**Background**

Small steel fabricators and training workshops cut plate by hand torch or send it out. They need a CNC gantry plasma and flame cutting machine that runs on floor rails beside plain saws, drills and welding sets. Thin plate is cut by plasma, thick plate by oxy-fuel flame. About 60 machines a year are expected.

**Goals**

- Either torch reaches all of a standard 2,000 x 4,000 mm plate.
- Travel along and across the plate at 8 m/min; raise and lower the torches at 1.2 m/min.
- Carry 8 kg of torches and hoses.
- Cut parts true within 1 mm over 1 m.
- One stop button cuts motion, plasma and gas. The machine can be locked off for service.
- Works cost below 12,000 euros, without the plasma source.

**Constraints**

- The buyer's cutting table, up to 2,200 mm wide, holds the plate's top face 380 to 420 mm above the floor. The torches must lift at least 50 mm clear of it.
- Free floor: 7.0 x 4.5 m, level concrete.
- The shop's hoist lifts 500 kg.
- Supply: 220 V single phase, at most 2 kW for everything but plasma, and a separate 380 V, 32 A socket for the plasma source.
- Given cutting gear: an 80 A plasma source of 13 kg, a plasma torch with a 35 mm barrel, and a three-hose flame torch with a 30 mm barrel.
- Oxygen at 7 bar and propane at 1 bar, through hoses of 8 mm bore with EN 560 unions. Flashback arrestors to ISO 5175.
- Sparks, slag and grinding dust are always present. Supplies reach the floor beside the machine and must stay out of the cutting field.

---

**1. What the plate and the hoist ask for**

The two torches stand 105 mm apart along the rails and 55 mm apart across them, so the strokes must exceed the plate by that much. I choose 6 m of track, which leaves 4,552 mm between the buffers, and a cross stroke of 2,530 mm.

I estimate the gantry at 900 kg. I design for 1 m/s², which reaches 8 m/min in 9 mm and needs 900 x 1 = 900 N plus drag. The hoist limit rules out a one-piece gantry. It becomes a beam and two trucks, joined by M12 screws and 10 mm dowels.

**2. One rail guides, the other only carries**

Rail centres are 3,300 mm, which leaves room for the table between the trucks. Guiding on both rails loses: a 30 K change moves the far truck 3,300 x 0.000012 x 30 = 1.2 mm, and rollers set without play would jam. So four side rollers grip the main rail in pairs 940 mm apart, and the far truck floats on flat wheels.

The wheels are 120 mm, of hardened C45, on two 6206 bearings each. The mean wheel load is 900 x 9.81 / 4 = 2.2 kN. If the gantry rocks on two wheels it is 4.4 kN, against 19.5 kN for each bearing. The roller studs are eccentric by 1 mm. They take up play and square the beam by 2 / 940, about 2 mm a metre.

**3. A rail with faces to grind**

A rolled light rail is cheap, but its rounded head offers no flat seat for a rack or side rollers. I weld the rail from flat bars: an S355 head, and an S235 web, foot and rack seat. The head's top and sides and the rack seat are ground in one setting after stress relief.

Sole plates stand about 1 m apart. With 4.4 kN at mid-span and I = 4.5 million mm⁴, the rail sags 4,400 x 999³ / (48 x 210,000 x 4.5 million) = 0.10 mm. Jack screws level the plates before grouting.

**4. Three copies of one drive**

Driving one side only would drag the other half through the side rollers: 450 N x 3,300 / 940 = 1.6 kN on a roller at every reversal. So each truck has its own motor.

Servos with encoders would report lost position, but the cost aim decides for 8.5 N m steppers with stall alarms. On a 20 mm pinion radius without a reducer, two would hold only 2 x 8.5 / 0.020 = 850 N, even at standstill. A 10:1 planetary gearbox gives 25 N m at 637 rpm, the motor speed for 8 m/min. That is 25 / 0.020 = 1,250 N a side, 2,500 N in all. The carriage uses the same unit, to save variety.

Each gearbox stands on a pivoting plate, and a spring presses its pinion into the rack. The spring gives 30 N/mm x 14 mm = 420 N, and the levers make that 420 x 166 / 80 = 870 N at the pinion. At the 2,000 N peak the teeth push apart with 2,000 x tan 20° = 730 N, so the mesh stays closed at this setting. But the far truck's 1.2 mm of heat movement slackens its spring by 1.2 x 166 / 80 = 2.5 mm, which leaves 345 N, or 715 N at the pinion: just too little. That tension screw must be run in 2 mm further.

**5. A stepped beam**

A 250 x 150 x 8 tube would be stiff enough, but cabinet, chain and leads would need brackets in the spark zone. I weld a front box 140 mm deep and 270 mm high, with a lower cable duct behind it. The duct's top is the deck for cabinet, gas valves and chain. The cross rack sits behind the box, shielded from the cut.

With a 70 kg carriage at mid-span, the box alone (I = 63 million mm⁴) sags 690 x 3,300³ / (48 x 210,000 x 63 million) = 0.04 mm. Two size 30 guides lie 160 mm apart on pads ground after welding.

**6. A lift that stays where it stops**

A ball screw would run back under the torches and need a brake. A Tr16x4 screw at about 35 % efficiency locks itself. The 0.6 N m motor gives 2π x 0.6 x 0.35 / 0.004 = 330 N, against 8 x 9.81 = 78 N for torches and hoses and about 40 N for the ram and its brackets. At 300 rpm it moves 1.2 m/min. A round ram leaves the housing through a plastic wiper bush, which is easier to seal than a flat slide.

**7. Source on the carriage, supplies outside the rail**

With the plasma source on the deck, its thick torch lead would be metres longer and bend in the chain beside the control cable. On the carriage it adds 13 kg, which the drive hardly notices.

Shop supplies run in a long chain outside the far rail, anchored at mid-track so that it needs only half the travel. A trough carries it over the front half. Over the rear half about 2.5 m hangs free, within the chain's 2.8 m rating. The trough lies close to the rail to save floor width.

**8. Stopping and gas**

The stop button drops two contactors, which cut the drives, lift, source and gas valves. A second contact ends the program. One padlockable switch isolates both mains leads. Alone it would leave 7 bar of oxygen waiting at the gas valves, so the oxygen, propane and air lines each start in a padlockable ball valve at the shop end. For service these are shut first, and the lines run empty through the torches before the power is locked off. The gas valves close at rest. The oxygen manifold is drilled through, so that it can be brushed and flushed before it is plugged.

Sparks on bare gas valves could start a fire. A hood of 2 mm steel covers them, open 35 mm high along the rear, so that leaked propane runs off the deck. The grommet for the valves' leads is sealed, or the gas would sink into the duct.

**Making 60 a year**

- Trucks, beam and brackets: laser-cut S235, bent where needed and welded. This volume does not pay for casting patterns.
- Rails, pads and rack seats: sawn bar, with 0.5 mm left on the faces that are ground after welding.
- Wheels, axles, studs and pinions: turned; pinion teeth hobbed and hardened.
- Lifter back, shelves, slider and ram: 6061 aluminium, cut from bar, plate and tube.
- Covers, console and cabinet: thin sheet, powder coated.
- Bought: guides, bearings, motors, gearboxes, lead screw, chains, valves, torches, source, controllers and switchgear.

**Assembly and service**

1. Level the sole plates, join and clamp the rails, fit the racks.
2. Build the trucks on the bench and set them on the rails.
3. Lower the beam on to the dowels; screw it down through holes that are then plugged, or covered by the cabinet.
4. Square it with the eccentrics, centre the main scrapers, fit the end stops.
5. Mount carriage, cross drive, lifter and torches.
6. Add cabinet, gas train, chains, console, wiring and covers.

Four hatches open the duct. Hand holes reach the side rollers. Racks change in 1 m lengths.

**Check against the brief**

- Plate 2,000 x 4,000 mm: met. Between the switches both torches share about 2,450 x 4,400 mm.
- Speeds of 8 and 1.2 m/min: met by calculation.
- 8 kg at the torches: met, 330 N against about 120 N with the ram and brackets.
- Plate height and 50 mm lift: met. The plasma tip works from 345 to 485 mm, 65 mm above the highest plate.
- Floor: met, about 6.0 x 3.9 m.
- 500 kg hoist: to be weighed; I estimate the beam at 430 kg.
- 2 kW: met. Supplies of 1,350 W draw about 1.6 kW at 85 %.
- Table 2,200 mm wide: met, 3,060 mm is clear between the sole plates.
- Given torches and sockets: met, with holders bored 30 and 35 mm and a 32 A plug for the source.
- Supplies out of the cutting field: met for the shop's lines, by the chain outside the far rail; missed for the work lead, which hangs into the field, as it must be clamped to the plate. Slag can burn it there, so it must come through the long chain to the plate's far edge; the chain's room, and its free span with this lead's weight, have to be worked out.
- Sparks, slag and dust: missed for cabinet and console, otherwise to be tested. Scrapers sweep the rails, but the cross guides have only the seals of their blocks and no cover; if grit passes these, bellows must be fitted. Cabinet and console breathe through open louvres, where metal dust can reach live terminals. They need filter mats, and the heat inside has to be worked out with them.
- Stop: met. Lock-off: met, by the main switch and the three valves at the shop end.
- Unions, hoses and arrestors: met by the parts chosen, with G1/4 right-hand and G3/8 left-hand unions to EN 560, tails for 8 mm bore and an ISO 5175 arrestor on each torch inlet.
- Gas pressures: to be tested; the train gets a leak test at 10 bar.
- 1 mm over 1 m: to be tested.
- Works cost: not costed, so the 12,000 euros aren't shown; parts and hours have to be priced before release. Steppers, one common drive and no encoders serve it.

Two more faults stay open:

- If one truck drive pulls alone at its peak, a roller takes 2,000 x 3,348 / 940, about 7 kN. Contact stress is then about 750 MPa, which will mark the S355 head: at 40 mm thick it starts to yield at about 1.67 x 345 = 580 MPa. The head needs a weldable steel that yields above 750 / 1.67 = 450 MPa.
- The flame torch has no breakaway; only the plasma torch has a collision holder. A knock could break it while lit, so it needs one too, with a switch that also shuts the gas. This need is missed: the holder's place on the arm has to be worked out, and a spring that bears the hoses' pull but lets go before the torch breaks.

The model that follows lacks five changes called for above: the work lead's way through the long chain, the flame torch's breakaway, the stronger rail head, the far spring's setting and the filter mats. It can't be released until they are in, parts and hours are priced, the hood is tried with the coils hot and the flame torch's breakaway is shown to hold true against the pull of three hoses.

design.py (build123d, millimetres) builds the pieces and their assembly, and ends with product, the parts list, where each made piece names the folder of its shop programs. Part 1 of 6:

FILE: design.py
"""Rail-running CNC gantry cutter with a plasma torch and an oxy-fuel torch on one lifter.

x runs along the rails toward the console, y along the beam from the main rail, z up from the floor.
"""
import math
from functools import cache

from build123d import *


UP, DOWN, FRONT, BACK, FAR, NEAR = (0, 0, 1), (0, 0, -1), (1, 0, 0), (-1, 0, 0), (0, 1, 0), (0, -1, 0)
LOW = (Align.CENTER, Align.CENTER, Align.MIN)
CUT = Mode.SUBTRACT
PITCH = {3: 0.5, 4: 0.7, 5: 0.8, 6: 1, 8: 1.25, 10: 1.5, 12: 1.75, 16: 2}
TAP_DRILL = {3: 2.5, 4: 3.3, 5: 4.2, 6: 5, 8: 6.8, 10: 8.5, 12: 10.2, 16: 14}
CLEAR = {3: 3.4, 4: 4.5, 5: 5.5, 6: 6.6, 8: 9, 10: 11, 12: 13.5}
CLINCH_HOLE, CLINCH_STUD = {4: 5.4, 5: 6.4}, 5
GAS_D, GAS_PITCH, GAS_DRILL = 13.16, 1.337, 11.8  # G1/4, ISO 228
OXYGEN_UNION, FUEL_UNION = (GAS_D, 17), (16.66, 19)  # thread and spanner size to EN 560: G1/4 right-hand, G3/8 left-hand
GRIND = 0.5  # comes off seats and running faces, once their weldment is stress relieved and straightened


def grid(xs, ys, zs):
    """Every point with these coordinates; a plain number stands for itself."""
    xs, ys, zs = [[v] if isinstance(v, (int, float)) else v for v in (xs, ys, zs)]
    return [(x, y, z) for x in xs for y in ys for z in zs]


def both(half, middle=0):
    return (middle - half, middle + half)


def row(count, pitch, middle=0):
    return [middle + (k - (count - 1) / 2) * pitch for k in range(count)]


# ---- Rack and pinion: module 2, 20 degrees
MODULE, PRESSURE_ANGLE, PINION_TEETH, RACK_TEETH, BACKLASH = 2, 20, 20, 159, 0.04
TOOTH_PITCH, PINION_R = math.pi * MODULE, MODULE * PINION_TEETH / 2
RACK_STEP = RACK_TEETH * TOOTH_PITCH
RACK_L, RACK_W, RACK_H = 998.6, 20, 25
RACK_BACK = RACK_H - MODULE
RACK_HOLE_BACK = 8
RACK_HOLES = grid(row(4, 300), RACK_BACK - RACK_HOLE_BACK, RACK_W)
RACK_RUN = row(3, RACK_STEP)
SEAT_HOLES = [x + hole[0] for x in RACK_RUN for hole in RACK_HOLES]
SEAT_T = 12
DOWEL_L, DOWEL_D, DOWEL_HOLE, DOWEL_SLOT = 24, 9.98, 10.02, (14, 10.04)  # a pin of 10 is tight in one piece and slips in the other

# ---- Track: two 3 m sections a side; origin on the floor under a section's middle, rack toward -y
GAUGE, SECTIONS, RAIL_L = 3300, 2, 2997
SOLE_L, SOLE_W, SOLE_T, ANCHOR_Y, JACK_X, JACK_L = 240, 100, 15, 100, 34, 30
JACKS = [(side * JACK_X, side * ANCHOR_Y, 0) for side in (-1, 1)]
FOOT_W, FOOT_T, WEB_T, WEB_H, HEAD_BAR, RAIL_SEAT_W = 90, 10, 10, 55, (50, 40), 35
HEAD_W, HEAD_H, HEAD_LEAD_IN = HEAD_BAR[0] - 2 * GRIND, HEAD_BAR[1] - GRIND, (1.5, 0.5)
WEB_Z = SOLE_T + FOOT_T
HEAD_Z = WEB_Z + WEB_H
RAIL_TOP = HEAD_Z + HEAD_H
RACK_Y, RACK_Z = -HEAD_W / 2 - RACK_BACK, HEAD_Z - 6  # the seat lies under the head's fillet weld of 5
SECTION_STEP = len(RACK_RUN) * RACK_STEP
TRACK_FRONT = 120 * TOOTH_PITCH
TRACK_BACK = TRACK_FRONT - SECTIONS * SECTION_STEP
TRACK_MID = (TRACK_FRONT + TRACK_BACK) / 2
CLAMP_Y, CLAMP_W, CLAMP_H, CLAMP_TOE, CLAMP_HEEL, CLAMP_RELIEF = 60, 40, 20, -27, (15, 23), 1
FISH_HOLES, FISH_T, FISH_Z = (30, 80), 10, 25
STOP_L, STOP_H, STOP_SCREW_Y, BUFFER_Z, BUFFER_L = 40, 65, 14, 42, 20
STOP_X = (SECTION_STEP - STOP_L) / 2
TRIP_X, TRIP_H, TRIP_W, TRIP_SCREWS = SECTION_STEP / 2 - 715, 15, 30, both(18)  # trips 24 before the buffer
TRIP_Z = TRIP_H / 2

# ---- Trucks: origin amid the lower edge, outer side toward -y
TRUCK_L, TRUCK_W, TRUCK_H, TRUCK_Z, TRUCK_T = 1300, 160, 365, 130, 10
END_X, SIDE_Y, OUTER_Y = TRUCK_L / 2 - TRUCK_T, TRUCK_W / 2 - TRUCK_T, TRUCK_W / 2
FLOOR_Z, FLOOR_T, FLOOR_X, TONGUE_X, TONGUE_Y, TRUCK_RIB_X = 8, 12, 505, 115, -187, 300  # the tongue backs up the cover
WHEEL_X, WHEEL_D, WHEEL_W, AXLE_D, AXLE_HEAD, AXLE_L = 575, 120, 60, 29.98, (38, 6), 174
AXLE_Z = RAIL_TOP + WHEEL_D / 2 - TRUCK_Z
WHEEL_BEARING, ROLLER_BEARING, SCREW_BEARING = (30, 62, 16), (20, 52, 25), (10, 26, 8)  # 6206, track roller NUTR2052, 6000
WHEEL_SEAT = WHEEL_BEARING[1] - 0.025  # N7, as the outer ring turns
SPACER_D, SPACER_BORE, SPACER_L = 38, 30.3, 39.7
KEEPER_T, KEEPER_Z, KEEPER_SCREW_X, KEEPER_SCREW_Z = 6, 10, both(22), 25
ROLLER_X, ROLLER_Y, ECCENTRIC, SLEEVE_L = 470, (HEAD_W + ROLLER_BEARING[1]) / 2, 1, 12  # 7.2 kN on a roller if one drive alone pulls at its peak
KEEPER_SLOT = (TRUCK_W - 0.5, TRUCK_W + KEEPER_T + 0.5)
AXLE_SPACER, BEARING_SPACER, ROLLER_SLEEVE = (SPACER_D, SPACER_BORE, SPACER_L), (SPACER_D, SPACER_BORE, WHEEL_W - 2 * WHEEL_BEARING[2]), (28, ROLLER_BEARING[0] + 0.25, SLEEVE_L)
ROLLER_Z = FLOOR_Z - SLEEVE_L - ROLLER_BEARING[2]
STUD_M, STUD_JOURNAL, STUD_THREAD, STUD_L, STUD_FLATS, STUD_FLATS_Z = 16, 36.5, (47, 73), 81, 10, 74
AXLE_HOLE, STUD_HOLE, PIVOT_HOLE = 30.04, 16.05, 12.05  # reamed
HOME_Y, HOME_GAP = 45, 2
FOOT_BOLT_X, FOOT_BOLT_Y, KEY_HOLE = both(170), both(42), 22
TOP_T, TOP_SEAT_L, SEAT_Z = 15, 540, TRUCK_H + GRIND  # the pedestal's seat stands proud of the sides
PAD_T, SCRAPER_T, SCRAPER_SCREW_Y, SCRAPER_SCREW_Z = 8, 3, both(22), 58
SCRAPER_EDGE = RAIL_TOP + 0.3 - TRUCK_Z - SCRAPER_SCREW_Z
MAIN_SCRAPER_SLOT, SCRAPER_WASHER = 10, (6.4, 17, 3)  # hardened DIN 6340 washers bridge the slots
COVER_T, COVER_Y, COVER_KNEE, COVER_SHOULDER = 2, -188, 339, 308
COVER_HEM = 22
COVER_TOP_SCREWS = grid(row(4, 408), -OUTER_Y - COVER_T, 354)
TAB_L, TAB_Z = 36, 20
COVER_LOW_SCREWS = grid(both(END_X - TAB_L / 2), COVER_Y - COVER_T, TAB_Z)
GUARD_X, GUARD_Y, GUARD_H = 125, COVER_Y, 290
GUARD_SCREWS = grid(both(GUARD_X + 18), -OUTER_Y - COVER_T, (50, 250))
SCRAPER_X = TRUCK_L / 2 + PAD_T + SCRAPER_T
TRAVEL = (TRACK_BACK + STOP_L + BUFFER_L + SCRAPER_X, TRACK_FRONT - STOP_L - BUFFER_L - SCRAPER_X)

# ---- Drive, three alike: origin on the gearbox's face, motor toward +z, rack toward +y
RATIO, GEARBOX_L, STEPPER_L, STEPPER_FLANGE = 10, 100, 118, 9
PINION_Y = RACK_Y - PINION_R
SWING_L, SWING_W, SWING_T, SWING_SLOT, SHOULDER_D = 200, 90, 16, (21, 13), 12
DRIVE_PLATE_T = SWING_T - 0.1  # thinner than the shortest shoulder of an ISO 7379 screw, so that it always swings
PIVOT, SLOT_PIN = SHOULDER_SCREWS = grid((80, -65), PINION_R, 0)  # on the rack's pitch line, so the driving force has no lever on the plate
SWING = 1.75  # degrees out of full mesh, where the slot's end meets its screw
GEARBOX_PILOT, GEARBOX_HOLES = 80, both(50 * math.cos(math.radians(45)))
STEPPER_HOLES, STEPPER_PLUG = both(34.8), (0, 25, STEPPER_L + 12)  # NEMA 34
PINION_TOP, PINION_L, PINION_FACE, PINION_HUB, SHAFT_D, KEY_W, KEYWAY_TO, KEY_Z = -8, 56, 24, 34, 20, 6, 12.8, -32
HUB_SCREW = (12.5, -6, 87.5)
LUG_Y, LUG_T, LUG_SCREWS = -70, 16, both(14)
SPRING_X, SPRING_Y, SPRING_WASHER, NOTCH_X, NOTCH_R, SPRING_WINDOW = -86, 5, (8.4, 24, 2), -66, 6.5, (28, 78, 6)
SPRING_WIRE, SPRING_D, SPRING_COILS, SPRING_FREE, SPRING_L = 3.5, 23, 7, 62, 48  # 30 N/mm, 420 N as fitted
SPRING_ENDS = [(SPRING_X, SPRING_Y - SPRING_WASHER[2] - s, -SWING_T / 2) for s in (0, SPRING_L)]
SHROUD_X, SHROUD_Y, SHROUD_Z, SHROUD_GAP = 48, -SWING_W / 2 - COVER_T, PINION_TOP - PINION_L - 2, 4
SHROUD_SCREWS = grid(both(20), SHROUD_Y, -9.5)

# ---- Beam: origin on the lower front edge at mid-span
BEAM_X, BEAM_Z, BEAM_H, BEAM_FRONT_T, BEAM_T = 270, 705, 270, 10, 8
BOX_D, DUCT_H, DUCT_T, DECK_T, RIB_T = 140, 190, 4, 6, 6  # depth of the front box and the walls
PEDESTAL_L, PEDESTAL_H, PEDESTAL_FOOT_T = 490, BEAM_Z - TRUCK_Z - SEAT_Z - GRIND, 20 - GRIND  # the foot stands proud of the walls
MID = GAUGE / 2
BEAM_L = GAUGE + TRUCK_W - 2 * BEAM_T
BOX_RIBS, DUCT_RIBS = row(7, 520), row(5, 786)
WINDOW_X, WINDOW_Z, WINDOW = both(97, -PEDESTAL_L / 2), 90, (124, 82, 22)
DUCT_WINDOW_X = (-400, -240)
HATCH, HATCH_Z, HATCH_SCREW_Y = (240, 110, 20), 85, both(132)  # a hand hole in the rear wall of each bay
HATCH_Y = [(a + b) / 2 for a, b in zip(DUCT_RIBS, DUCT_RIBS[1:])]
SLOT_Z, SLOT = -14, (236, 20)
DECK_Z, BEAM_TOP = BEAM_Z + DUCT_H, BEAM_Z + BEAM_H
GUIDE_Y, GUIDE_L, GUIDE_GAP = 1740, 2920, 160
GUIDE_PAD_EDGES, GUIDE_PAD_T, GUIDE_SHOULDER = (-24, 16), 6 - GRIND, (6 - GRIND, 4)
GUIDE_HOLES = row(37, 80)
# Profile guides: rail width, height, hole, counterbore and its depth; block height, width, length, steel length, holes along, across, thread, depth
GUIDE_30 = dict(wr=28, hr=26, hole=9, head=14, sink=12, h=45, w=60, lc=97.4, lb=70, bx=40, by=40, m=8, deep=10)
GUIDE_20 = dict(wr=20, hr=17.5, hole=6, head=9.5, sink=8.5, h=30, w=44, lc=77.5, lb=50.5, bx=36, by=32, m=5, deep=6)
CROSS_RACK_Z, CROSS_SEAT_W = 946, 16
CROSS_RACK_X = BEAM_X - BOX_D - RACK_BACK
CROSS = (-1080, 1450)
CROSS_STOP_X, CROSS_STOP, CROSS_STOP_SCREWS, CROSS_BUFFER_Z, CROSS_BUFFER_L = 215, (44, 30, 25), both(13), 15, 15
LIMIT_HOLES, LIMIT_TAIL, LIMIT_NOSE, LIMIT_EYE, LIMIT_GAP = both(5.5), -9, 27, 19, 2  # along a switch from its screws; it is sure to sense within 4
CROSS_OVERRUN, LIMIT_LEAD_X, LIMIT_LEAD_Y = 12, 150, (230, 3190)  # 2506 between the switches
LIMIT_LEAD_EXIT = (300, 800)  # y and z of the hole from the front box into the duct
WORK_GLAND, COIL_AT, WORK_COUPLING_AT, WORK_COUPLING_L = (-20, 1700), (10, 1740), (-65, 2330, 22), 124
WORK_CLAMP_LUG = (0, -45, 34)

# ---- Supply lines: a long chain in a trough outside the far rail, then up the far pedestal and along the deck
TRAIL_D, TRAIL_LANES = (13, 13, 11, 14, 10), row(5, 22)  # oxygen, fuel, 220 V, the source's 380 V, air
TRAIL_CLAMP, TRAIL_SCREW_Y, TRAIL_SQUEEZE = (24, 136, 12), both(60), 1
TRAIL_WALL_Z, TRAIL_DECK_X, TRAIL_DECK_Y, LEAD_GLAND_Y = 790, -100, row(3, -700, 2300), (2080, 2020)
TROUGH_Y, TROUGH_L, TROUGH_W, TROUGH_H, TROUGH_T, TROUGH_SCREW_Y, TROUGH_SOLES = GAUGE + 280, 2440, 200, 40, 3, both(85), 3
TOW_X, TOW_W, TOW_T, TOW_DROP, TOW_SCREW_Z = -230, 100, 6, 100, (-30, -80)
TROUGH_Z, TOW_Z, CHAIN_END_X = SOLE_T + TROUGH_T, 318, both(30)  # line clamp and chain bracket stand side by side at both ends
LONG_CHAIN_W, LONG_CHAIN_H, LONG_CHAIN_LINKS, LONG_CHAIN_BEND_X, SHOP_X = 150, 62, 45, 80, -2850
PLUG_SLEEVES, PLUG_RIM = (43.5, 57.3), 6.5
SUPPLY_VALVE_D, SUPPLY_VALVE_L = 28, 62
SHOP_ENDS = [(SHOP_X, TROUGH_Y + 3 * lane, d / 2) for lane, d in zip(TRAIL_LANES, (SUPPLY_VALVE_D, SUPPLY_VALVE_D, *[d + PLUG_RIM for d in PLUG_SLEEVES], SUPPLY_VALVE_D))]

# ---- Carriage: origin on the guide blocks' faces, midway between them
CARRIAGE_X, CARRIAGE_Y, CARRIAGE_Z = BEAM_X + GUIDE_PAD_T + GUIDE_30["h"], 1525, BEAM_Z + BEAM_H / 2
CARRIAGE_W, CARRIAGE_T, CARRIAGE_LOW, BLOCK_Y, M8_SINK = 250, 16, -160, both(70), 8.5
DRIVE_RISE = TRUCK_Z + FLOOR_Z - RACK_Z  # gearbox face above a rack's underside
SHELF_Z, SHELF_T, SHELF_FAR, SHELF_BACK = CROSS_RACK_Z + DRIVE_RISE - CARRIAGE_Z, 12, 245, -183
CROSS_DRIVE_X, CROSS_DRIVE_Y = CROSS_RACK_X - PINION_R - CARRIAGE_X, 135
CROSS_RACK_Y = CARRIAGE_Y + CROSS_DRIVE_Y + 9.5 * TOOTH_PITCH
BLOCK_SCREWS = [p for y in BLOCK_Y for z in both(GUIDE_GAP / 2) for p in grid(CARRIAGE_T - M8_SINK, both(GUIDE_30["bx"] / 2, y), both(GUIDE_30["by"] / 2, z))]
SHELF_SCREW_Y = row(4, 66)
STRIKER_X, STRIKER_W, STRIKER_L, STRIKER_H, STRIKER_SCREW_Y = CROSS_STOP_X - CARRIAGE_X, 40, 240, 30, both(80)
HOOD_T, HOOD_TOP, HOOD_SCREW_X = 2, 285, (-150, -30)
HOOD_WINDOW, HOOD_WINDOW_AT = (70, 36, 12), (15, -56)
TRAY_T, TRAY_NEAR, TRAY_FAR, TRAY_BACK, TRAY_LIP = 5, -175, 415, -251, 52
TRAY_TOP = HOOD_TOP + TRAY_T
SOURCE_X, SOURCE_Y, SOURCE, SOURCE_SEAM_Z = -86, 40, (200, 380, 196), 78
SOURCE_FEET = grid(both(70), (-198, 225), 0)
SOURCE_SOCKETS = grid((-45, 30), -SOURCE[1] / 2 - 10, 46)  # torch lead, work lead
SOURCE_INLETS = [(x, SOURCE[1] / 2, z) for x, z in ((-62, 45), (-30, 80), (-86, 20))]  # air, mains, control
SPARK_BOX_X, SPARK_BOX_Z, SPARK_BOX_HOLES = -24, 266, both(18)
CHAIN_X, CHAIN_W, CHAIN_H, CHAIN_LINKS = 40, 120, 38, 50
CHAIN_FIXED_Y, CHAIN_MOVING_Y, CHAIN_BEND_Y, CHAIN_SCREW_X, CHAIN_SCREW_Y = 1480, 1900, 2640, both(52), -12
CHAIN_WAY, SOURCE_WAY = (CHAIN_X + 40, CHAIN_FIXED_Y - 120), (CHAIN_X + 16, CHAIN_FIXED_Y - 190)
CHAIN_R = (CARRIAGE_Z + TRAY_TOP - DECK_Z) / 2
CHAIN_Z = DECK_Z + CHAIN_H / 2 + CHAIN_R

# ---- Lifter: origin on the ram's axis at the housing's lower edge
LIFTER_Y, LIFTER_W, LIFTER_H, LIFTER_BACK, LIFTER_FRONT, BACK_T, SHEET_T = -80, 90, 450, -75, 44, 12, 1.5
FACE_X, LIFTER_HALF = LIFTER_BACK + BACK_T, LIFTER_W / 2 - SHEET_T
LIFTER_SCREW_Y, LIFTER_SCREW_Z = both(32), both(30)  # four M8 on 64 x 60
LIFTER_SEAM, LIFTER_COVER_Z, LIFTER_WAY = 10, (55, 280, 420), (-35, 26, 0)
LIFT = (-70, 80)
LIFTER_FOOT_T, BUSH_D, BUSH_FLANGE, RAM_D, RAM_BORE, RAM_L = 15, 58, (66, 3), 50, 20, 200
SLIDER_Z, SLIDER_H, SLIDER_W, SLIDER_FOOT, SLIDER_WALL, M5_SINK = LIFTER_FOOT_T + BUSH_FLANGE[1] - LIFT[0], 78, 50, 15, 10, 5.5
SLIDER_X = FACE_X + GUIDE_20["h"]
HANGER_Z, HANGER_T, HANGER_LIP, RETAINER_T, RETAINER_SCREW_Y = SLIDER_Z + LIFT[1] + SLIDER_H, 20, 4.2, 3, both(21)
RETAINER_Z = HANGER_Z + HANGER_LIP + 2 * SCREW_BEARING[2]  # on the outer rings, 0.2 above the hanger
LIFT_GUIDE_L, LIFT_GUIDE_Z, LIFT_GUIDE_HOLES = 229, (LIFTER_FOOT_T + HANGER_Z) / 2, row(4, 60)
MOTOR_PLATE_Z, MOTOR_PLATE_T, COUPLING_Z, COUPLING_SCREW_Z, SHAFT_FLAT = 305, 10, 279, (4, 21), 3.5
GEAR_MOTOR_HOLES, NUT_HOLES = both(14 * math.cos(math.radians(45))), both(17.5 * math.cos(math.radians(45)))
NUT_D, NUT_FLANGE_T = 24, 8
LEDGE_SCREW_Y = both(20)
LEDGE_SCREW_Z = (LIFTER_FOOT_T / 2, HANGER_Z + HANGER_T / 2, MOTOR_PLATE_Z + MOTOR_PLATE_T / 2)
BUSH_GROOVE_D, BUSH_GROOVE_Z = 56, both(2.5, LIFTER_FOOT_T / 2)
FLAG_W, FLAG_Z, LIFT_LIMIT_Y, LIFT_OVERRUN = 15, (34, 54), 33, 5
FLAG_SCREWS = grid(SLIDER_X + SLIDER_WALL / 2, SLIDER_W / 2, (39, 48))
LIFT_LIMIT_Z = [SLIDER_Z + end + edge + side * (LIMIT_EYE - LIFT_OVERRUN) for end, edge, side in zip(LIFT, FLAG_Z, (-1, 1))]

# ---- Torches: origin on the ram's axis at the height of the arm. They are set for plasma; for flame, the plasma torch is set 40 higher in its holder.
ARM_DROP, SOCKET_W, SOCKET_LOW, SOCKET_SCREW_Y = 33, 50, -22, both(18)
ARM_JOURNAL, ARM_FLAT, ARM_FLAT_W, ARM_D, ARM_COLLAR, ARM_L, ARM_TAIL = 25, 11, 14, 40, (34, 14), 78, -28
ARM_KEY, ARM_KEY_FLOOR, ARM_KEYWAY_TO = (32, 8, 7), 8.5, 15.8  # DIN 6885 for a shaft of 25
FLAME_X, FLAME_D, FLAME_TIP, FLAME_TOP = 116, 30, -105, 215
HOLDER_FRONT, HOLDER_Y, HOLDER_Z, KNOB_Y, KNOB_Z, SLIT_W, HOLDER_CORNER = 140, (-22, 38), (-38, 20), 26, -7, 2, 3
BRACKET_T, BRACKET_SCREWS = 10, [(89, -13), (89, 15)]
PLASMA_AT, PLASMA_D, PLASMA_TIP, PLASMA_TOP, IGNITER_AT = (221, 55), 35, -125, 168, (138, 62)
COLLISION_HOLES = [(35 * math.cos(math.radians(a)), 35 * math.sin(math.radians(a))) for a in (0, 120, 240)]
COLLISION_SCREW_Z = (24, 44)
IGNITER_LEAN, IGNITER_GAP, IGNITER_RISE = 40, 25, 18  # its mouth is set this far beside the flame nozzle's axis and above its tip
FLAME_INLETS = [(0, y) for y in row(3, 28)]  # preheat oxygen, cutting oxygen, fuel
ARRESTOR_L, IGNITER_TOP, TEE_H, TEE_TAIL, STUB_L, UNION_L = 72, 285, 34, (0, 30, 14), 12, 9

# ---- Console: origin amid its lower rear edge
CONSOLE_X, CONSOLE_Z, CONSOLE_W, CONSOLE_FLOOR_T = 272, 635, 380, 4
CONSOLE_SIDE = [(0, 0), (458, 0), (458, 53), (281, 120), (194, 539), (0, 539)]
POST_X, POST_W, POST_WALL, POST_FLANGE, POST_SCREW_X, POST_SCREW_Y = 562, 100, 4, (140, 146, 8), both(58), both(58)
POST_Z = TRUCK_Z + SEAT_Z + GRIND
POST_L = CONSOLE_Z - POST_Z - 2 * POST_FLANGE[2]
LOUVRE = (74, 12, 5)
CONSOLE_LOUVRES = [(80, z) for z in row(11, 30, 268)]
STOP_BUTTON_AT = (272, 55)
PANEL, CONTROLLER_DEPTH, PANEL_SCREWS = (310, 410, 4), 70, grid(both(145), both(195), 0)
SCREEN, SCREEN_Y = (211, 158), 69  # 10.4 inch
KEYS = grid(row(4, 17.5, -77), row(5, 18.5, -127), 0) + grid(row(3, 17.5, 7), row(3, 18.5, -108.5), 0) + grid(row(3, 17.5, 80), row(4, 17.5, -116), 0)
ROUND_KEYS = grid(row(8, 26), -56, 0) + grid((-10, 22), -153, 0) + grid((63, 98), -162, 0)
DESK_PLATE, DESK_SCREWS = (354, 158, 2), grid(both(169), both(71), 0)
DESK_ROWS = (18, -34)
SELECTORS = grid(-127, DESK_ROWS, 0)
TOGGLES = grid((-44, 92), DESK_ROWS[0], 0) + grid(-5, DESK_ROWS[1], 0)
LAMPS = [(-5, DESK_ROWS[0], 0), (92, DESK_ROWS[1], 0)]
RESET = grid(-44, DESK_ROWS[1], 0)
THC_X, THC_SIDE, THC_W, THC_FEET = 4, [(0, 0), (184, 0), (146, 72), (0, 72)], 240, grid((30, 140), both(90), 0)
THC_SOCKETS = grid(50, (0, 50), 0)  # to the cabinet, to the controller

# ---- Cabinet: origin amid its lower rear edge
CABINET_X, CABINET_D, CABINET_L, CABINET_H, CABINET_RIM = -215, 245, 700, 502, 28
CABINET_Y = CABINET_L / 2 - OUTER_Y
CABINET_LOUVRES = [(0, z) for z in row(10, 23, 264)]
CABINET_FEET = grid((50, 180), both(275), 0)
CABINET_WAYS = grid(105, (-240, -120, 40), 0) + [(50, -60, 0)]
BACK_SCREWS = grid(0, row(3, 300), (18, CABINET_H - 18))
SIGN, SIGN_Z = (692, 118, 3), 439
SIGN_SCREWS = grid(CABINET_D, both(334), both(45, SIGN_Z))
CHASSIS, CHASSIS_Z, CHASSIS_RISE, CHASSIS_SCREWS = (660, 420, 2), 251, 16, grid(both(300), both(195), 0)
# On the chassis plate, seen from behind
SUPPLY_48, SUPPLY_48_AT, SUPPLY_48_HOLES = (124, 225, 41), grid((-225, -90), 80, 0), grid(both(25), both(75), 0)
SUPPLY_24, SUPPLY_24_AT, SUPPLY_24_HOLES = (97, 159, 30), (35, 113, 0), grid(both(38.5), both(58.5), 0)
BOARD, BOARD_AT, BOARD_RISE, BOARD_HOLES = (160, 90, 1.6), (195, 140, 0), 8, grid(row(3, 75), both(40), 0)
BOARD_TERMINALS = dict(zip(("fuel", "preheat", "cutting", "ignition", "plasma"), [(x, -37) for x in (-58, -36, -14, 22, 50)]), supply=(-55, 37), inputs=(38, 37))
DRIVER_AT, DRIVER_HOLES = grid(row(3, 75, 195), -20, 0), grid(0, both(69), 0)
DIN_AT, DIN_L, DIN_H, DIN_HOLES = (-165, -125, 0), 260, 7.5, grid(both(120), 0, 0)
BREAKER_U, CONTACTOR_U, TERMINALS_U = -85, -25, 60
TERMINAL_BLOCKS, TERMINAL_PITCH = 18, 6
SECOND_DIN_AT, FUSES_U, SOURCE_CONTACTOR_U, MAIN_SWITCH_U, SWITCH_SHAFT = (195, -142, 0), -85, -30, 45, 6
FILTER_AT, FILTER_HOLES, EARTH_AT = (25, -110, 0), grid(both(33), 0, 0), (-310, -70, 0)
TERMINAL_Z, DRIVER_H, DRIVER_PLUG_Y, DIN_SHOULDER, DIN_TERMINAL_Y, FILTER_H = 18, 97, both(32), 50, 31, 40

# ---- Gas train on the deck beside the cabinet; origin under a manifold's inlet
MANIFOLD_X, MANIFOLD_W, MANIFOLD_H, MANIFOLD_GALLERY_Y = -205, 40, 30, -2
OXYGEN_Y, OXYGEN_L, OXYGEN_PORTS, OXYGEN_SCREW_X = 700, 190, (85, 160), (40, 140)  # a valve with its coil swings past its neighbour
FUEL_Y, FUEL_L, FUEL_PORTS, FUEL_SCREW_X = 790, 60, (35,), (28, 50)
MANIFOLD_SCREW_Y, VALVE_L, TAIL_L, NIPPLE_L, VALVE_WAY = -13, 50, 30, 6 + STUB_L, (-30, 648)
VALVE_HOOD_X, VALVE_HOOD_Y, VALVE_HOOD_L, VALVE_HOOD_H, VALVE_HOOD_GAP = (-214, -1), 772, 300, 93, 35  # the cross drive's tensioner passes 6 above it
VALVE_HOOD_FEET, HOSE_NOTCH = grid(8, both(110), HOOD_T), (17, 47, 8)
CABINET_EARTH, BACK_EARTH, FRAME_EARTH, TRAY_EARTH = (60, 130, SHEET_T), (0, 130, 70), (-100, VALVE_WAY[1], DECK_Z), (-90, 290)


# ---------------------------------------------------------------- features
def block(xs, ys, zs, mode=Mode.ADD):
    """A box between three pairs of limits."""
    with Locations(tuple(sum(pair) / 2 for pair in (xs, ys, zs))):
        Box(*(abs(b - a) for a, b in (xs, ys, zs)), mode=mode)


def boss(d, points, way, length, mode=Mode.ADD):
    """A cylinder from each point along way."""
    with Locations(*[Plane(p, z_dir=way) for p in points]):
        Cylinder(d / 2, length, align=LOW, mode=mode)


def drill(d, points, way, depth):
    boss(d, points, way, depth, CUT)


def tap_blind(m, points, way, depth):
    """A thread of that depth, with four pitches of drilled hole under it."""
    drill(m, points, way, depth)
    drill(TAP_DRILL[m], points, way, depth + 4 * PITCH[m])


def outline(points, plane=Plane.XY, radius=0):
    """A sketch of a polygon, with rounded corners if radius is given."""
    turn = sum(a[0] * b[1] - a[1] * b[0] for a, b in zip(points, [*points[1:], points[0]]))
    with BuildSketch(plane, mode=Mode.PRIVATE) as sketch:
        Polygon(*(points if turn > 0 else points[::-1]), align=None)
        if radius:
            fillet(sketch.vertices(), radius)
    return sketch.sketch


def window(size, points, plane, depth):
    """Rounded windows (length, height, corner radius) cut to both sides of a plane."""
    with BuildSketch(plane, mode=Mode.PRIVATE) as sketch:
        with Locations(*points):
            RectangleRounded(*size)
    extrude(sketch.sketch, amount=depth, both=True, mode=CUT)


def folded(points, t, plane):
    """The section of a bent sheet: points lie on one face, the metal to their left; bends have an inside radius of t."""
    path = [Vector(*p) for p in points]
    ways = [(b - a).normalized() for a, b in zip(path, path[1:])]
    left = [Vector(-w.Y, w.X) for w in ways]
    other = [p + (a + b) * (t / (1 + a.dot(b))) for p, a, b in zip(path, [left[0], *left], [*left, left[-1]])]
    with BuildSketch(plane, mode=Mode.PRIVATE) as sketch:
        add(outline([(p.X, p.Y) for p in path + other[::-1]]))
        for k in range(1, len(path) - 1):
            inner, outer = (other[k], path[k]) if ways[k - 1].cross(ways[k]).Z > 0 else (path[k], other[k])
            fillet(sketch.vertices().sort_by_distance(outer)[0], 2 * t)
            fillet(sketch.vertices().sort_by_distance(inner)[0], t)
    return sketch.sketch


def turned(points, x=0, mode=Mode.ADD):
    """Revolves a profile of (diameter, z) about an upright axis at x."""
    revolve(outline([(x + d / 2, z) for d, z in points], Plane.XZ), Axis((x, 0, 0), UP), mode=mode)


def hexagon(flats, z, height, mode=Mode.ADD, at=(0, 0)):
    with BuildSketch(Plane((*at, z)), mode=Mode.PRIVATE) as sketch:
        RegularPolygon(flats / 2, 6, major_radius=False)
    extrude(sketch.sketch, amount=height, mode=mode)


def louvres(points, way):
    """Louvres at (x, z) in a sheet whose outer face is y = 0; they rise toward way and open downward."""
    length, width, rise = LOUVRE
    base = [(x, 0, z) for x, z in ((-length / 2, -width / 2), (length / 2, -width / 2), (length / 2, width / 2), (-length / 2, width / 2))]
    a, b, c, d = base
    e, f = grid(both(length / 2 - rise), way[1] * rise, -width / 2)
    hood = Solid(Shell([Face(Wire.make_polygon(corners)) for corners in (base, (a, b, f, e), (b, c, f), (c, d, e, f), (d, a, e))])).fix()
    with Locations(*[(x, 0, z) for x, z in points]):
        add(hood)
    with Locations(*[(x, -way[1] * SHEET_T, z) for x, z in points]):
        add(hood, mode=CUT)


def slope(low, high):
    """The plane of a sloping front between two (x, z) corners: its x lies along the beam, its y runs uphill."""
    return Plane(((low[0] + high[0]) / 2, 0, (low[1] + high[1]) / 2), x_dir=FAR, z_dir=(high[1] - low[1], 0, low[0] - high[0]))


def spots(frame, points):
    """Points of one frame, in the coordinates that the frame stands in."""
    return [tuple((frame * Pos(p)).position) for p in points]


# ---------------------------------------------------------------- frames
TURN, INSIDE = Rot(0, 0, 180), Pos(0, 0, -SHEET_T)
RAILS = [Pos(x, y, 0) * turn for y, turn in ((0, Rot()), (GAUGE, TURN)) for x in row(SECTIONS, -SECTION_STEP, TRACK_MID)]
SOLES = [Pos(x, y, 0) for y in (0, GAUGE) for x in (TRACK_FRONT - SOLE_W / 2, *row(3 * SECTIONS - 1, -RACK_STEP, TRACK_MID), TRACK_BACK + SOLE_W / 2)]
CLAMPS = [sole * turn * Pos(0, CLAMP_Y, SOLE_T) for sole in SOLES for turn in (Rot(), TURN)]
LONG_SOLES = SOLES[len(SOLES) // 2 + 1:][:TROUGH_SOLES]
TROUGH_SEATS = [sole * Pos(0, TROUGH_Y - GAUGE, TROUGH_Z) for sole in LONG_SOLES]
ANCHOR, TOW = LONG_CHAIN_ENDS = [TROUGH_SEATS[-1], Pos(TOW_X, TROUGH_Y, TOW_Z)]
FISHES = [Pos(x, y, WEB_Z + FISH_Z) * turn for y, turn in ((0, Rot()), (GAUGE, TURN)) for x in row(SECTIONS - 1, SECTION_STEP, TRACK_MID)]
END_STOPS = [Pos(x, y, RAIL_TOP) * turn for y in (0, GAUGE) for x, turn in ((TRACK_FRONT - STOP_L / 2, Rot()), (TRACK_BACK + STOP_L / 2, TURN))]
TRIPS = [RAILS[k] * Pos(way * TRIP_X, HEAD_W / 2, HEAD_Z + TRIP_Z) for k, way in ((0, 1), (SECTIONS - 1, -1), (SECTIONS, -1), (-1, 1))]
RACKS = [rail * Pos(x, RACK_Y, RACK_Z) for rail in RAILS for x in RACK_RUN] + [Pos(CROSS_RACK_X, CROSS_RACK_Y + y, CROSS_RACK_Z) * Rot(0, 0, -90) for y in RACK_RUN]
MAIN_TRUCK, FAR_TRUCK = TRUCKS = [Pos(0, 0, TRUCK_Z), Pos(0, GAUGE, TRUCK_Z) * TURN]
TRUCK_ENDS = [truck * turn for truck in TRUCKS for turn in (Rot(), TURN)]
AXLES = [truck * Pos(x, 0, AXLE_Z) for truck in TRUCKS for x in both(WHEEL_X)]
WHEELS = [axle * Rot(90, 0, 0) for axle in AXLES]  # z points to the truck's outer side, y up
ROLLERS = [MAIN_TRUCK * Pos(x, y, ROLLER_Z) for y in both(ROLLER_Y) for x in both(ROLLER_X)]
STUD_SHANKS = [roller * Pos(ECCENTRIC, 0, 0) for roller in ROLLERS]
FEET = [Pos(0, y, TRUCK_Z + SEAT_Z) for y in (0, GAUGE)]
DUCT_KEY_HOLES, BOX_KEY_HOLES = [grid(x, [foot.position.Y + y for foot in FEET for y in FOOT_BOLT_Y], z) for x, z in zip(FOOT_BOLT_X, (DECK_Z, BEAM_TOP))]
BEAM = Pos(BEAM_X, MID, BEAM_Z)
GUIDES = [Plane((BEAM_X + GUIDE_PAD_T, GUIDE_Y, z), x_dir=FAR, z_dir=FRONT).location for z in both(GUIDE_GAP / 2, CARRIAGE_Z)]
CROSS_ENDS = (CARRIAGE_Y + CROSS[0] - STRIKER_L / 2, CARRIAGE_Y + CROSS[1] + STRIKER_L / 2)
CROSS_STOPS = [Pos(CROSS_STOP_X, y, BEAM_TOP) * turn * Pos(0, -CROSS_BUFFER_L - CROSS_STOP[1] / 2, 0) for y, turn in zip(CROSS_ENDS, (Rot(), TURN))]
CARRIAGE = Pos(CARRIAGE_X, CARRIAGE_Y, CARRIAGE_Z)
CROSS_DRIVE = Pos(CROSS_DRIVE_X, CROSS_DRIVE_Y, 0) * Rot(0, 0, -90)
SHELF = CARRIAGE * Pos(0, 0, SHELF_Z)
DRIVES = [truck * Pos(0, PINION_Y, FLOOR_Z) for truck in TRUCKS] + [SHELF * CROSS_DRIVE]
JUNCTION_SEAT = Pos(-70, 20, SHELF_T) * Rot(0, 0, 90)
LUG = Pos(SPRING_X, LUG_Y - LUG_T / 2, 0)
SOURCE_AT = CARRIAGE * Pos(SOURCE_X, SOURCE_Y, TRAY_TOP)
SPARK_BOX = CARRIAGE * Pos(SPARK_BOX_X, TRAY_NEAR, SPARK_BOX_Z) * Rot(90, 0, 0)
LIFTER = CARRIAGE * Pos(CARRIAGE_T - LIFTER_BACK, LIFTER_Y, CARRIAGE_LOW)
SLIDER = LIFTER * Pos(0, 0, SLIDER_Z)
LIFT_GUIDE = LIFTER * Plane((FACE_X, 0, LIFT_GUIDE_Z), x_dir=UP, z_dir=FRONT).location
LIFT_MOTOR = LIFTER * Pos(0, 0, MOTOR_PLATE_Z + MOTOR_PLATE_T)
LIFT_LIMITS = [Plane((FACE_X, LIFT_LIMIT_Y, z), x_dir=way, z_dir=FRONT).location for z, way in zip(LIFT_LIMIT_Z, (FAR, NEAR))]
CROSS_LIMITS = [Pos(CROSS_STOP_X - STRIKER_W / 2 - LIMIT_GAP - LIMIT_NOSE, y + side * CROSS_OVERRUN, BEAM_TOP) * Rot(0, 0, -90) for y, side in zip(CROSS_ENDS, (1, -1))]
LIMITS = CROSS_LIMITS + [LIFTER * at for at in LIFT_LIMITS]
ARM = SLIDER * Pos(0, 0, -RAM_L - ARM_DROP)
BRACKET = ARM * Pos(0, 0, HOLDER_Z[1])
FLAME, PLASMA, IGNITER = ARM * Pos(FLAME_X, 0, 0), ARM * Pos(*PLASMA_AT, 0), BRACKET * Pos(*IGNITER_AT, 0)
POST = Pos(POST_X, 0, POST_Z)
CONSOLE = Pos(CONSOLE_X, 0, CONSOLE_Z)
DESK_PLANE, PANEL_PLANE, THC_PLANE = slope(*CONSOLE_SIDE[2:4]), slope(*CONSOLE_SIDE[3:5]), slope(*THC_SIDE[1:3])
CONTROLLER, DESK = CONSOLE * PANEL_PLANE.location, CONSOLE * DESK_PLANE.location
DESK_TOP = DESK * Pos(0, 0, DESK_PLATE[2])
STOP_BUTTON = CONSOLE * Pos(STOP_BUTTON_AT[0], -CONSOLE_W / 2, STOP_BUTTON_AT[1]) * Rot(90, 0, 0)
THC_SEAT = Pos(THC_X, 0, CONSOLE_SIDE[-1][1])
THC = CONSOLE * THC_SEAT
CABINET = Pos(CABINET_X, CABINET_Y, DECK_Z)
CHASSIS_SEAT = Plane((CABINET_D - CHASSIS_RISE - CHASSIS[2], 0, CHASSIS_Z), x_dir=NEAR, z_dir=BACK).location
ON_CHASSIS = CABINET * CHASSIS_SEAT
DIN, SECOND_DIN = DINS = [ON_CHASSIS * Pos(at) for at in (DIN_AT, SECOND_DIN_AT)]
SWITCH_HANDLE_AT = (0, *spots(CHASSIS_SEAT * Pos(SECOND_DIN_AT), [(MAIN_SWITCH_U, 0, 0)])[0][1:])
OXYGEN, FUEL = Pos(MANIFOLD_X, OXYGEN_Y, DECK_Z), Pos(MANIFOLD_X, FUEL_Y, DECK_Z)
MANIFOLD_SCREWS = spots(OXYGEN, grid(OXYGEN_SCREW_X, MANIFOLD_SCREW_Y, MANIFOLD_H)) + spots(FUEL, grid(FUEL_SCREW_X, MANIFOLD_SCREW_Y, MANIFOLD_H))
VALVES = [at * Pos(x, MANIFOLD_W / 2, MANIFOLD_H / 2) for at, ports in ((FUEL, FUEL_PORTS), (OXYGEN, OXYGEN_PORTS)) for x in ports]
VALVE_OUTLETS = [valve * Plane((0, VALVE_L, 0), z_dir=FAR).location for valve in VALVES]  # fuel, preheat oxygen, cutting oxygen
OXYGEN_INLET, FUEL_INLET = [at * Plane((0, MANIFOLD_GALLERY_Y, MANIFOLD_H / 2), z_dir=BACK).location for at in (OXYGEN, FUEL)]
VALVE_HOOD = Pos(0, VALVE_HOOD_Y, DECK_Z)
SUPPLY_VALVES = [Pos(x - SUPPLY_VALVE_L, y, z) * Rot(0, 90, 0) for x, y, z in (*SHOP_ENDS[:2], SHOP_ENDS[-1])]  # oxygen, fuel, air
CHAIN_SCREWS = [(CHAIN_X + x, y + CHAIN_SCREW_Y, z + 4) for y, z in ((CHAIN_FIXED_Y, DECK_Z), (CHAIN_MOVING_Y, CARRIAGE_Z + TRAY_TOP)) for x in CHAIN_SCREW_X]
DECK_WAYS = [(*way, DECK_Z) for way in (CHAIN_WAY, VALVE_WAY, SOURCE_WAY)]
MAINS_GLAND, SOURCE_GLAND = LEAD_GLANDS = [(TRAIL_DECK_X + lane, y, DECK_Z) for lane, y in zip(TRAIL_LANES[2:], LEAD_GLAND_Y)]
CHAIN = Pos(CHAIN_X, CHAIN_BEND_Y, CHAIN_Z)
LONG_CHAIN_R = (TOW_Z - TROUGH_Z) / 2
LONG_CHAIN = Pos(LONG_CHAIN_BEND_X, TROUGH_Y, TROUGH_Z + LONG_CHAIN_H / 2 + LONG_CHAIN_R) * Rot(0, 0, -90)
# Width, height, radius, links, the lower and the upper run, the screws across a bracket, their holes
CHAIN_SIZE = (CHAIN_W, CHAIN_H, CHAIN_R, CHAIN_LINKS, CHAIN_BEND_Y - CHAIN_FIXED_Y, CHAIN_BEND_Y - CHAIN_MOVING_Y, CHAIN_SCREW_X, 6)
LONG_CHAIN_SIZE = (LONG_CHAIN_W, LONG_CHAIN_H, LONG_CHAIN_R, LONG_CHAIN_LINKS, *[LONG_CHAIN_BEND_X - end.position.X - CHAIN_END_X[1] + CHAIN_SCREW_Y for end in LONG_CHAIN_ENDS], TRAIL_SCREW_Y, 7)
TRAILS = [*[end * Plane((CHAIN_END_X[0], 0, 0), x_dir=DOWN, z_dir=FRONT).location for end in LONG_CHAIN_ENDS], Pos(BEAM_X - PEDESTAL_L, GAUGE, TRAIL_WALL_Z),
          *[Plane((TRAIL_DECK_X, y, DECK_Z), x_dir=DOWN, z_dir=NEAR).location for y in TRAIL_DECK_Y]]
HOOD_FRONT = CARRIAGE * Pos(CARRIAGE_T - 1, 0, HOOD_TOP)
*OXYGEN_STUBS, TEE = [FLAME * Pos(*p, FLAME_TOP + STUB_L) for p in FLAME_INLETS]
ARRESTORS = [TEE * Pos(0, 0, TEE_H), *OXYGEN_STUBS]  # fuel, preheat oxygen, cutting oxygen
EARTHS = [ON_CHASSIS * Pos(EARTH_AT), CABINET * Pos(CABINET_EARTH), CABINET * Plane(BACK_EARTH, x_dir=FAR, z_dir=FRONT).location, Pos(FRAME_EARTH) * Rot(0, 0, -90),
          CARRIAGE * Pos(*TRAY_EARTH, TRAY_TOP)]
SWITCHGEAR_HOLES = [p for places, points in ((DRIVER_AT, DRIVER_HOLES), ([DIN_AT, SECOND_DIN_AT], DIN_HOLES), ([FILTER_AT], FILTER_HOLES)) for at in places for p in spots(Pos(at), points)]


# ---------------------------------------------------------------- track
def make_rail_head():
    """Top, sides and rack seat are ground in one setting of the welded rail. A dowel lines each head up with the next, and the ends lead the scrapers in."""
    long, deep = HEAD_LEAD_IN
    half = [(RAIL_L / 2, 0), (RAIL_L / 2, HEAD_H - deep), (RAIL_L / 2 - long, HEAD_H)]
    with BuildPart() as head:
        extrude(outline(half + [(-x, z) for x, z in half[::-1]], Plane.XZ), amount=HEAD_W / 2, both=True)
        tap_blind(10, grid(both(STOP_X), both(STOP_SCREW_Y), HEAD_H), DOWN, 19)
        tap_blind(6, grid([x + s for x in both(TRIP_X) for s in TRIP_SCREWS], HEAD_W / 2, TRIP_Z), NEAR, 12)
        for d, x, way in zip((DOWEL_D, DOWEL_HOLE), both(RAIL_L / 2), (FRONT, BACK)):
            drill(d, [(x, 0, HEAD_BAR[1] / 2)], way, DOWEL_L / 2 + 3)
    return head.part


def make_rail_web():
    with BuildPart() as web:
        Box(RAIL_L, WEB_T, WEB_H, align=LOW)
        drill(CLEAR[10], grid([x for s in FISH_HOLES for x in both(SECTION_STEP / 2 - s)], -WEB_T / 2, FISH_Z), FAR, WEB_T)
    return web.part


def make_rail_foot():
    with BuildPart() as foot:
        Box(RAIL_L, FOOT_W, FOOT_T, align=LOW)
    return foot.part


def rack_seat(width, back, ground=0):
    """A bar that carries three racks, whose backs lie that far from its welded edge; so much is ground off under them."""
    with BuildPart() as seat:
        block(both(RAIL_L / 2), (0, -width), (ground, ground - SEAT_T))
        block(both(RAIL_L / 2), (-back, -width), (0, SEAT_T), CUT)
        drill(6, grid(SEAT_HOLES, -back - RACK_HOLE_BACK, 0), DOWN, SEAT_T)
    return seat.part


def make_rail_rack_seat():
    """It is stitch welded from below, after the head; the racks' backs bear on the head's side."""
    return rack_seat(RAIL_SEAT_W, (HEAD_W - WEB_T) / 2, GRIND)


def make_cross_rack_seat():
    return rack_seat(CROSS_SEAT_W, 0)


def make_rack():
    """The pitch line is the x axis; both ends stop in the middle of a gap."""
    lean = math.tan(math.radians(PRESSURE_ANGLE))
    root, tip = 1.25 * MODULE, -MODULE
    teeth = [(x + side * (TOOTH_PITCH / 4 + y * lean), y) for x in row(RACK_TEETH, TOOTH_PITCH) for side, y in ((-1, root), (-1, tip), (1, tip), (1, root))]
    with BuildPart() as rack:
        extrude(outline([(-RACK_L / 2, RACK_BACK), (-RACK_L / 2, root), *teeth, (RACK_L / 2, root), (RACK_L / 2, RACK_BACK)]), amount=RACK_W)
        drill(7, RACK_HOLES, DOWN, RACK_W)
    return rack.part


def sole_plate(reach):
    """Two jack screws level it; then it is anchored and grouted."""
    with BuildPart() as sole:
        block(both(SOLE_W / 2), (-SOLE_L / 2, reach), (0, SOLE_T))
        fillet(sole.edges().filter_by(Axis.Z), 8)
        drill(12, grid(0, both(CLAMP_Y), 0) + JACKS, UP, SOLE_T)
        drill(15, grid(0, both(ANCHOR_Y), 0), UP, SOLE_T)  # M12 floor anchors
    return sole.part


def make_sole_plate():
    return sole_plate(SOLE_L / 2)


def make_long_sole_plate():
    """Reaches out under the chain's trough."""
    out = TROUGH_Y - GAUGE
    with BuildPart() as sole:
        add(sole_plate(out + TROUGH_W / 2 + 10))
        drill(6, spots(Pos(0, out, 0), grid(CHAIN_END_X, TRAIL_SCREW_Y, 0) + grid(0, TROUGH_SCREW_Y, 0)), UP, SOLE_T)
    return sole.part


def make_chain_trough():
    """Its origin is on its floor, at the chain's fixed end."""
    near, far = both(TROUGH_W / 2)
    with BuildPart() as trough:
        extrude(folded([(far, TROUGH_H), (far, 0), (near, 0), (near, TROUGH_H)], TROUGH_T, Plane.YZ.offset(-SOLE_W / 2)), amount=TROUGH_L)
        drill(7, grid(CHAIN_END_X, TRAIL_SCREW_Y, 0), DOWN, TROUGH_T)
        drill(7, grid([k * RACK_STEP for k in range(TROUGH_SOLES)], TROUGH_SCREW_Y, 0), DOWN, TROUGH_T)
    return trough.part


def make_rail_clamp():
    """It bridges from its heel to the rail's foot, which gets 8 kN at 40 N m; the wide hole lets the rail be straightened."""
    with BuildPart() as clamp:
        block(both(CLAMP_W / 2), (CLAMP_TOE, CLAMP_HEEL[1]), (0, CLAMP_H))
        block(both(CLAMP_W / 2), (CLAMP_TOE, CLAMP_HEEL[0]), (0, CLAMP_RELIEF), CUT)
        block(both(CLAMP_W / 2), (CLAMP_TOE, FOOT_W / 2 - CLAMP_Y), (0, FOOT_T), CUT)
        Hole(7.5)
    return clamp.part


def make_fish_plate():
    with BuildPart() as fish:
        block(both(105), (0, FISH_T), both(20))
        drill(10, grid([x for s in FISH_HOLES for x in both(s)], 0, 0), FAR, FISH_T)
    return fish.part


def make_end_stop():
    with BuildPart() as stop:
        Box(STOP_L, HEAD_BAR[0], STOP_H, align=LOW)
        drill(CLEAR[10], grid(0, both(STOP_SCREW_Y), 0), UP, STOP_H)
        tap_blind(8, [(-STOP_L / 2, 0, BUFFER_Z)], FRONT, 23)
    return stop.part


def make_trip_block():
    with BuildPart() as trip:
        block(both(30), (0, TRIP_W), both(TRIP_H / 2))
        drill(CLEAR[6], grid(TRIP_SCREWS, 0, 0), FAR, TRIP_W)
    return trip.part


# ---------------------------------------------------------------- trucks
def make_truck_inner_side():
    with BuildPart() as side:
        block(both(END_X), (0, TRUCK_T), (0, TRUCK_H))
        drill(AXLE_HOLE, grid(both(WHEEL_X), 0, AXLE_Z), FAR, TRUCK_T)
    return side.part


def outer_side():
    with BuildPart() as side:
        add(make_truck_inner_side())
        block(both(TONGUE_X + 0.5), (0, TRUCK_T), (0, FLOOR_Z + FLOOR_T), CUT)
        window((180, 270, 15), [(0, 135)], Plane.XZ, TRUCK_T)  # the drive stands in this opening
        drill(6, grid([x + s for x in both(WHEEL_X) for s in KEEPER_SCREW_X], 0, AXLE_Z + KEEPER_SCREW_Z), FAR, TRUCK_T)
    return side.part


def make_far_truck_outer_side():
    with BuildPart() as side:
        add(outer_side())
        drill(5, [(x, 0, z) for x, _, z in GUARD_SCREWS], FAR, TRUCK_T)
        drill(8, grid([x - TOW_X for x in CHAIN_END_X], 0, [TOW_Z - TRUCK_Z + z for z in TOW_SCREW_Z]), FAR, TRUCK_T)
    return side.part


def make_main_truck_outer_side():
    with BuildPart() as side:
        add(outer_side())
        window((100, 110, 20), [(x, 85) for x in both(ROLLER_X)], Plane.XZ, TRUCK_T)  # hand holes to the side rollers
        drill(5, [(x, 0, z) for x, _, z in COVER_TOP_SCREWS], FAR, TRUCK_T)
    return side.part

def make_far_truck_top():
    """The pedestal's seat is ground, tapped and reamed on the welded truck."""
    with BuildPart() as top:
        block(both(END_X), both(SIDE_Y), (GRIND - TOP_T, GRIND))
        block(both(TOP_SEAT_L / 2), both(SIDE_Y), (0, GRIND), CUT)
        window((160, 90, 25), [(0, 0)], Plane.XY, TOP_T)  # cable way
        drill(12, grid(FOOT_BOLT_X, FOOT_BOLT_Y, 0), DOWN, TOP_T)
        drill(DOWEL_D, grid(FOOT_BOLT_X, 0, 0), DOWN, TOP_T)
    return top.part


def make_main_truck_top():
    with BuildPart() as top:
        add(make_far_truck_top())
        drill(8, spots(Pos(POST_X, 0, GRIND), grid(POST_SCREW_X, POST_SCREW_Y, 0)), DOWN, TOP_T)
        drill(60, [(POST_X, 0, GRIND)], DOWN, TOP_T)
    return top.part


def drive_holes(frame, t):
    """Threads for a drive's two shoulder screws and its spring lug, and room for its spring."""
    drill(10, spots(frame, SHOULDER_SCREWS), UP, t)
    drill(6, spots(frame * LUG, grid(LUG_SCREWS, 0, 0)), UP, t)
    window(SPRING_WINDOW, [(SPRING_X, LUG_Y + 5 + SPRING_WINDOW[1] / 2)], Plane(frame), t)


def make_truck_floor():
    with BuildPart() as floor:
        block(both(FLOOR_X), both(SIDE_Y), (0, FLOOR_T))
        block(both(TONGUE_X), (TONGUE_Y, 0), (0, FLOOR_T))
        fillet(floor.edges().filter_by(Axis.Z).group_by(Axis.Y)[0], 8)
        window((100, 200, 8), [(0, PINION_Y - 50)], Plane.XY, FLOOR_T)  # the gearbox stands in this fork
        drive_holes(Pos(0, PINION_Y, 0), FLOOR_T)
        drill(STUD_HOLE, [(at.position.X, at.position.Y, 0) for at in STUD_SHANKS], UP, FLOOR_T)
        drill(12.5, [(0, HOME_Y, 0)], UP, FLOOR_T)
    return floor.part


def make_truck_rib():
    height = SEAT_Z + GRIND - TOP_T - FLOOR_Z - FLOOR_T
    with BuildPart() as rib:
        Box(BEAM_T, 2 * SIDE_Y, height, align=LOW)
        window((80, 100, 25), [(0, height - 80)], Plane.YZ, BEAM_T)
    return rib.part


def make_main_truck_end():
    with BuildPart() as end:
        extrude(outline([(COVER_Y, 0), (OUTER_Y, 0), (OUTER_Y, TRUCK_H), (-OUTER_Y, TRUCK_H), (-OUTER_Y, COVER_KNEE - 1), (COVER_Y, COVER_SHOULDER - 1)], Plane.YZ), amount=TRUCK_T)
        fillet(end.edges().filter_by(Axis.X).group_by(Axis.Y)[0], 4)
    return end.part


def make_far_truck_end():
    with BuildPart() as end:
        block((0, TRUCK_T), both(OUTER_Y), (0, TRUCK_H))
    return end.part


def make_cover_tab():
    with BuildPart() as tab:
        block(both(TAB_L / 2), (0, 6), both(15))
        drill(5, [(0, 0, 0)], FAR, 6)
    return tab.part


def make_scraper_pad():
    with BuildPart() as pad:
        block((0, PAD_T), both(41), (-50, 20))
        drill(6, grid(0, SCRAPER_SCREW_Y, 0), FRONT, PAD_T)
    return pad.part


def scraper_blade(slot):
    """Slotted, so that it can be let down on to the rail as it wears."""
    with BuildPart() as scraper:
        block((0, SCRAPER_T), both(35), (SCRAPER_EDGE, 14))
        fillet(scraper.edges().filter_by(Axis.X).group_by(Axis.Z)[-1], 3)
        with BuildSketch(Plane.YZ):
            with Locations(*[(y, 0) for y in SCRAPER_SCREW_Y]):
                SlotCenterToCenter(8, slot, rotation=90)
        extrude(amount=SCRAPER_T, mode=CUT)
    return scraper.part


def make_far_scraper():
    return scraper_blade(CLEAR[6])


def make_main_scraper():
    """Its ears clean the sides of the rail, where the side rollers run. Its wide slots let it be centred on the rail once the eccentrics are set."""
    with BuildPart() as scraper:
        add(scraper_blade(MAIN_SCRAPER_SLOT))
        for side in (-1, 1):
            block((0, SCRAPER_T), (side * (HEAD_W / 2 + 0.25), side * 35), (SCRAPER_EDGE - 16, SCRAPER_EDGE))
    return scraper.part
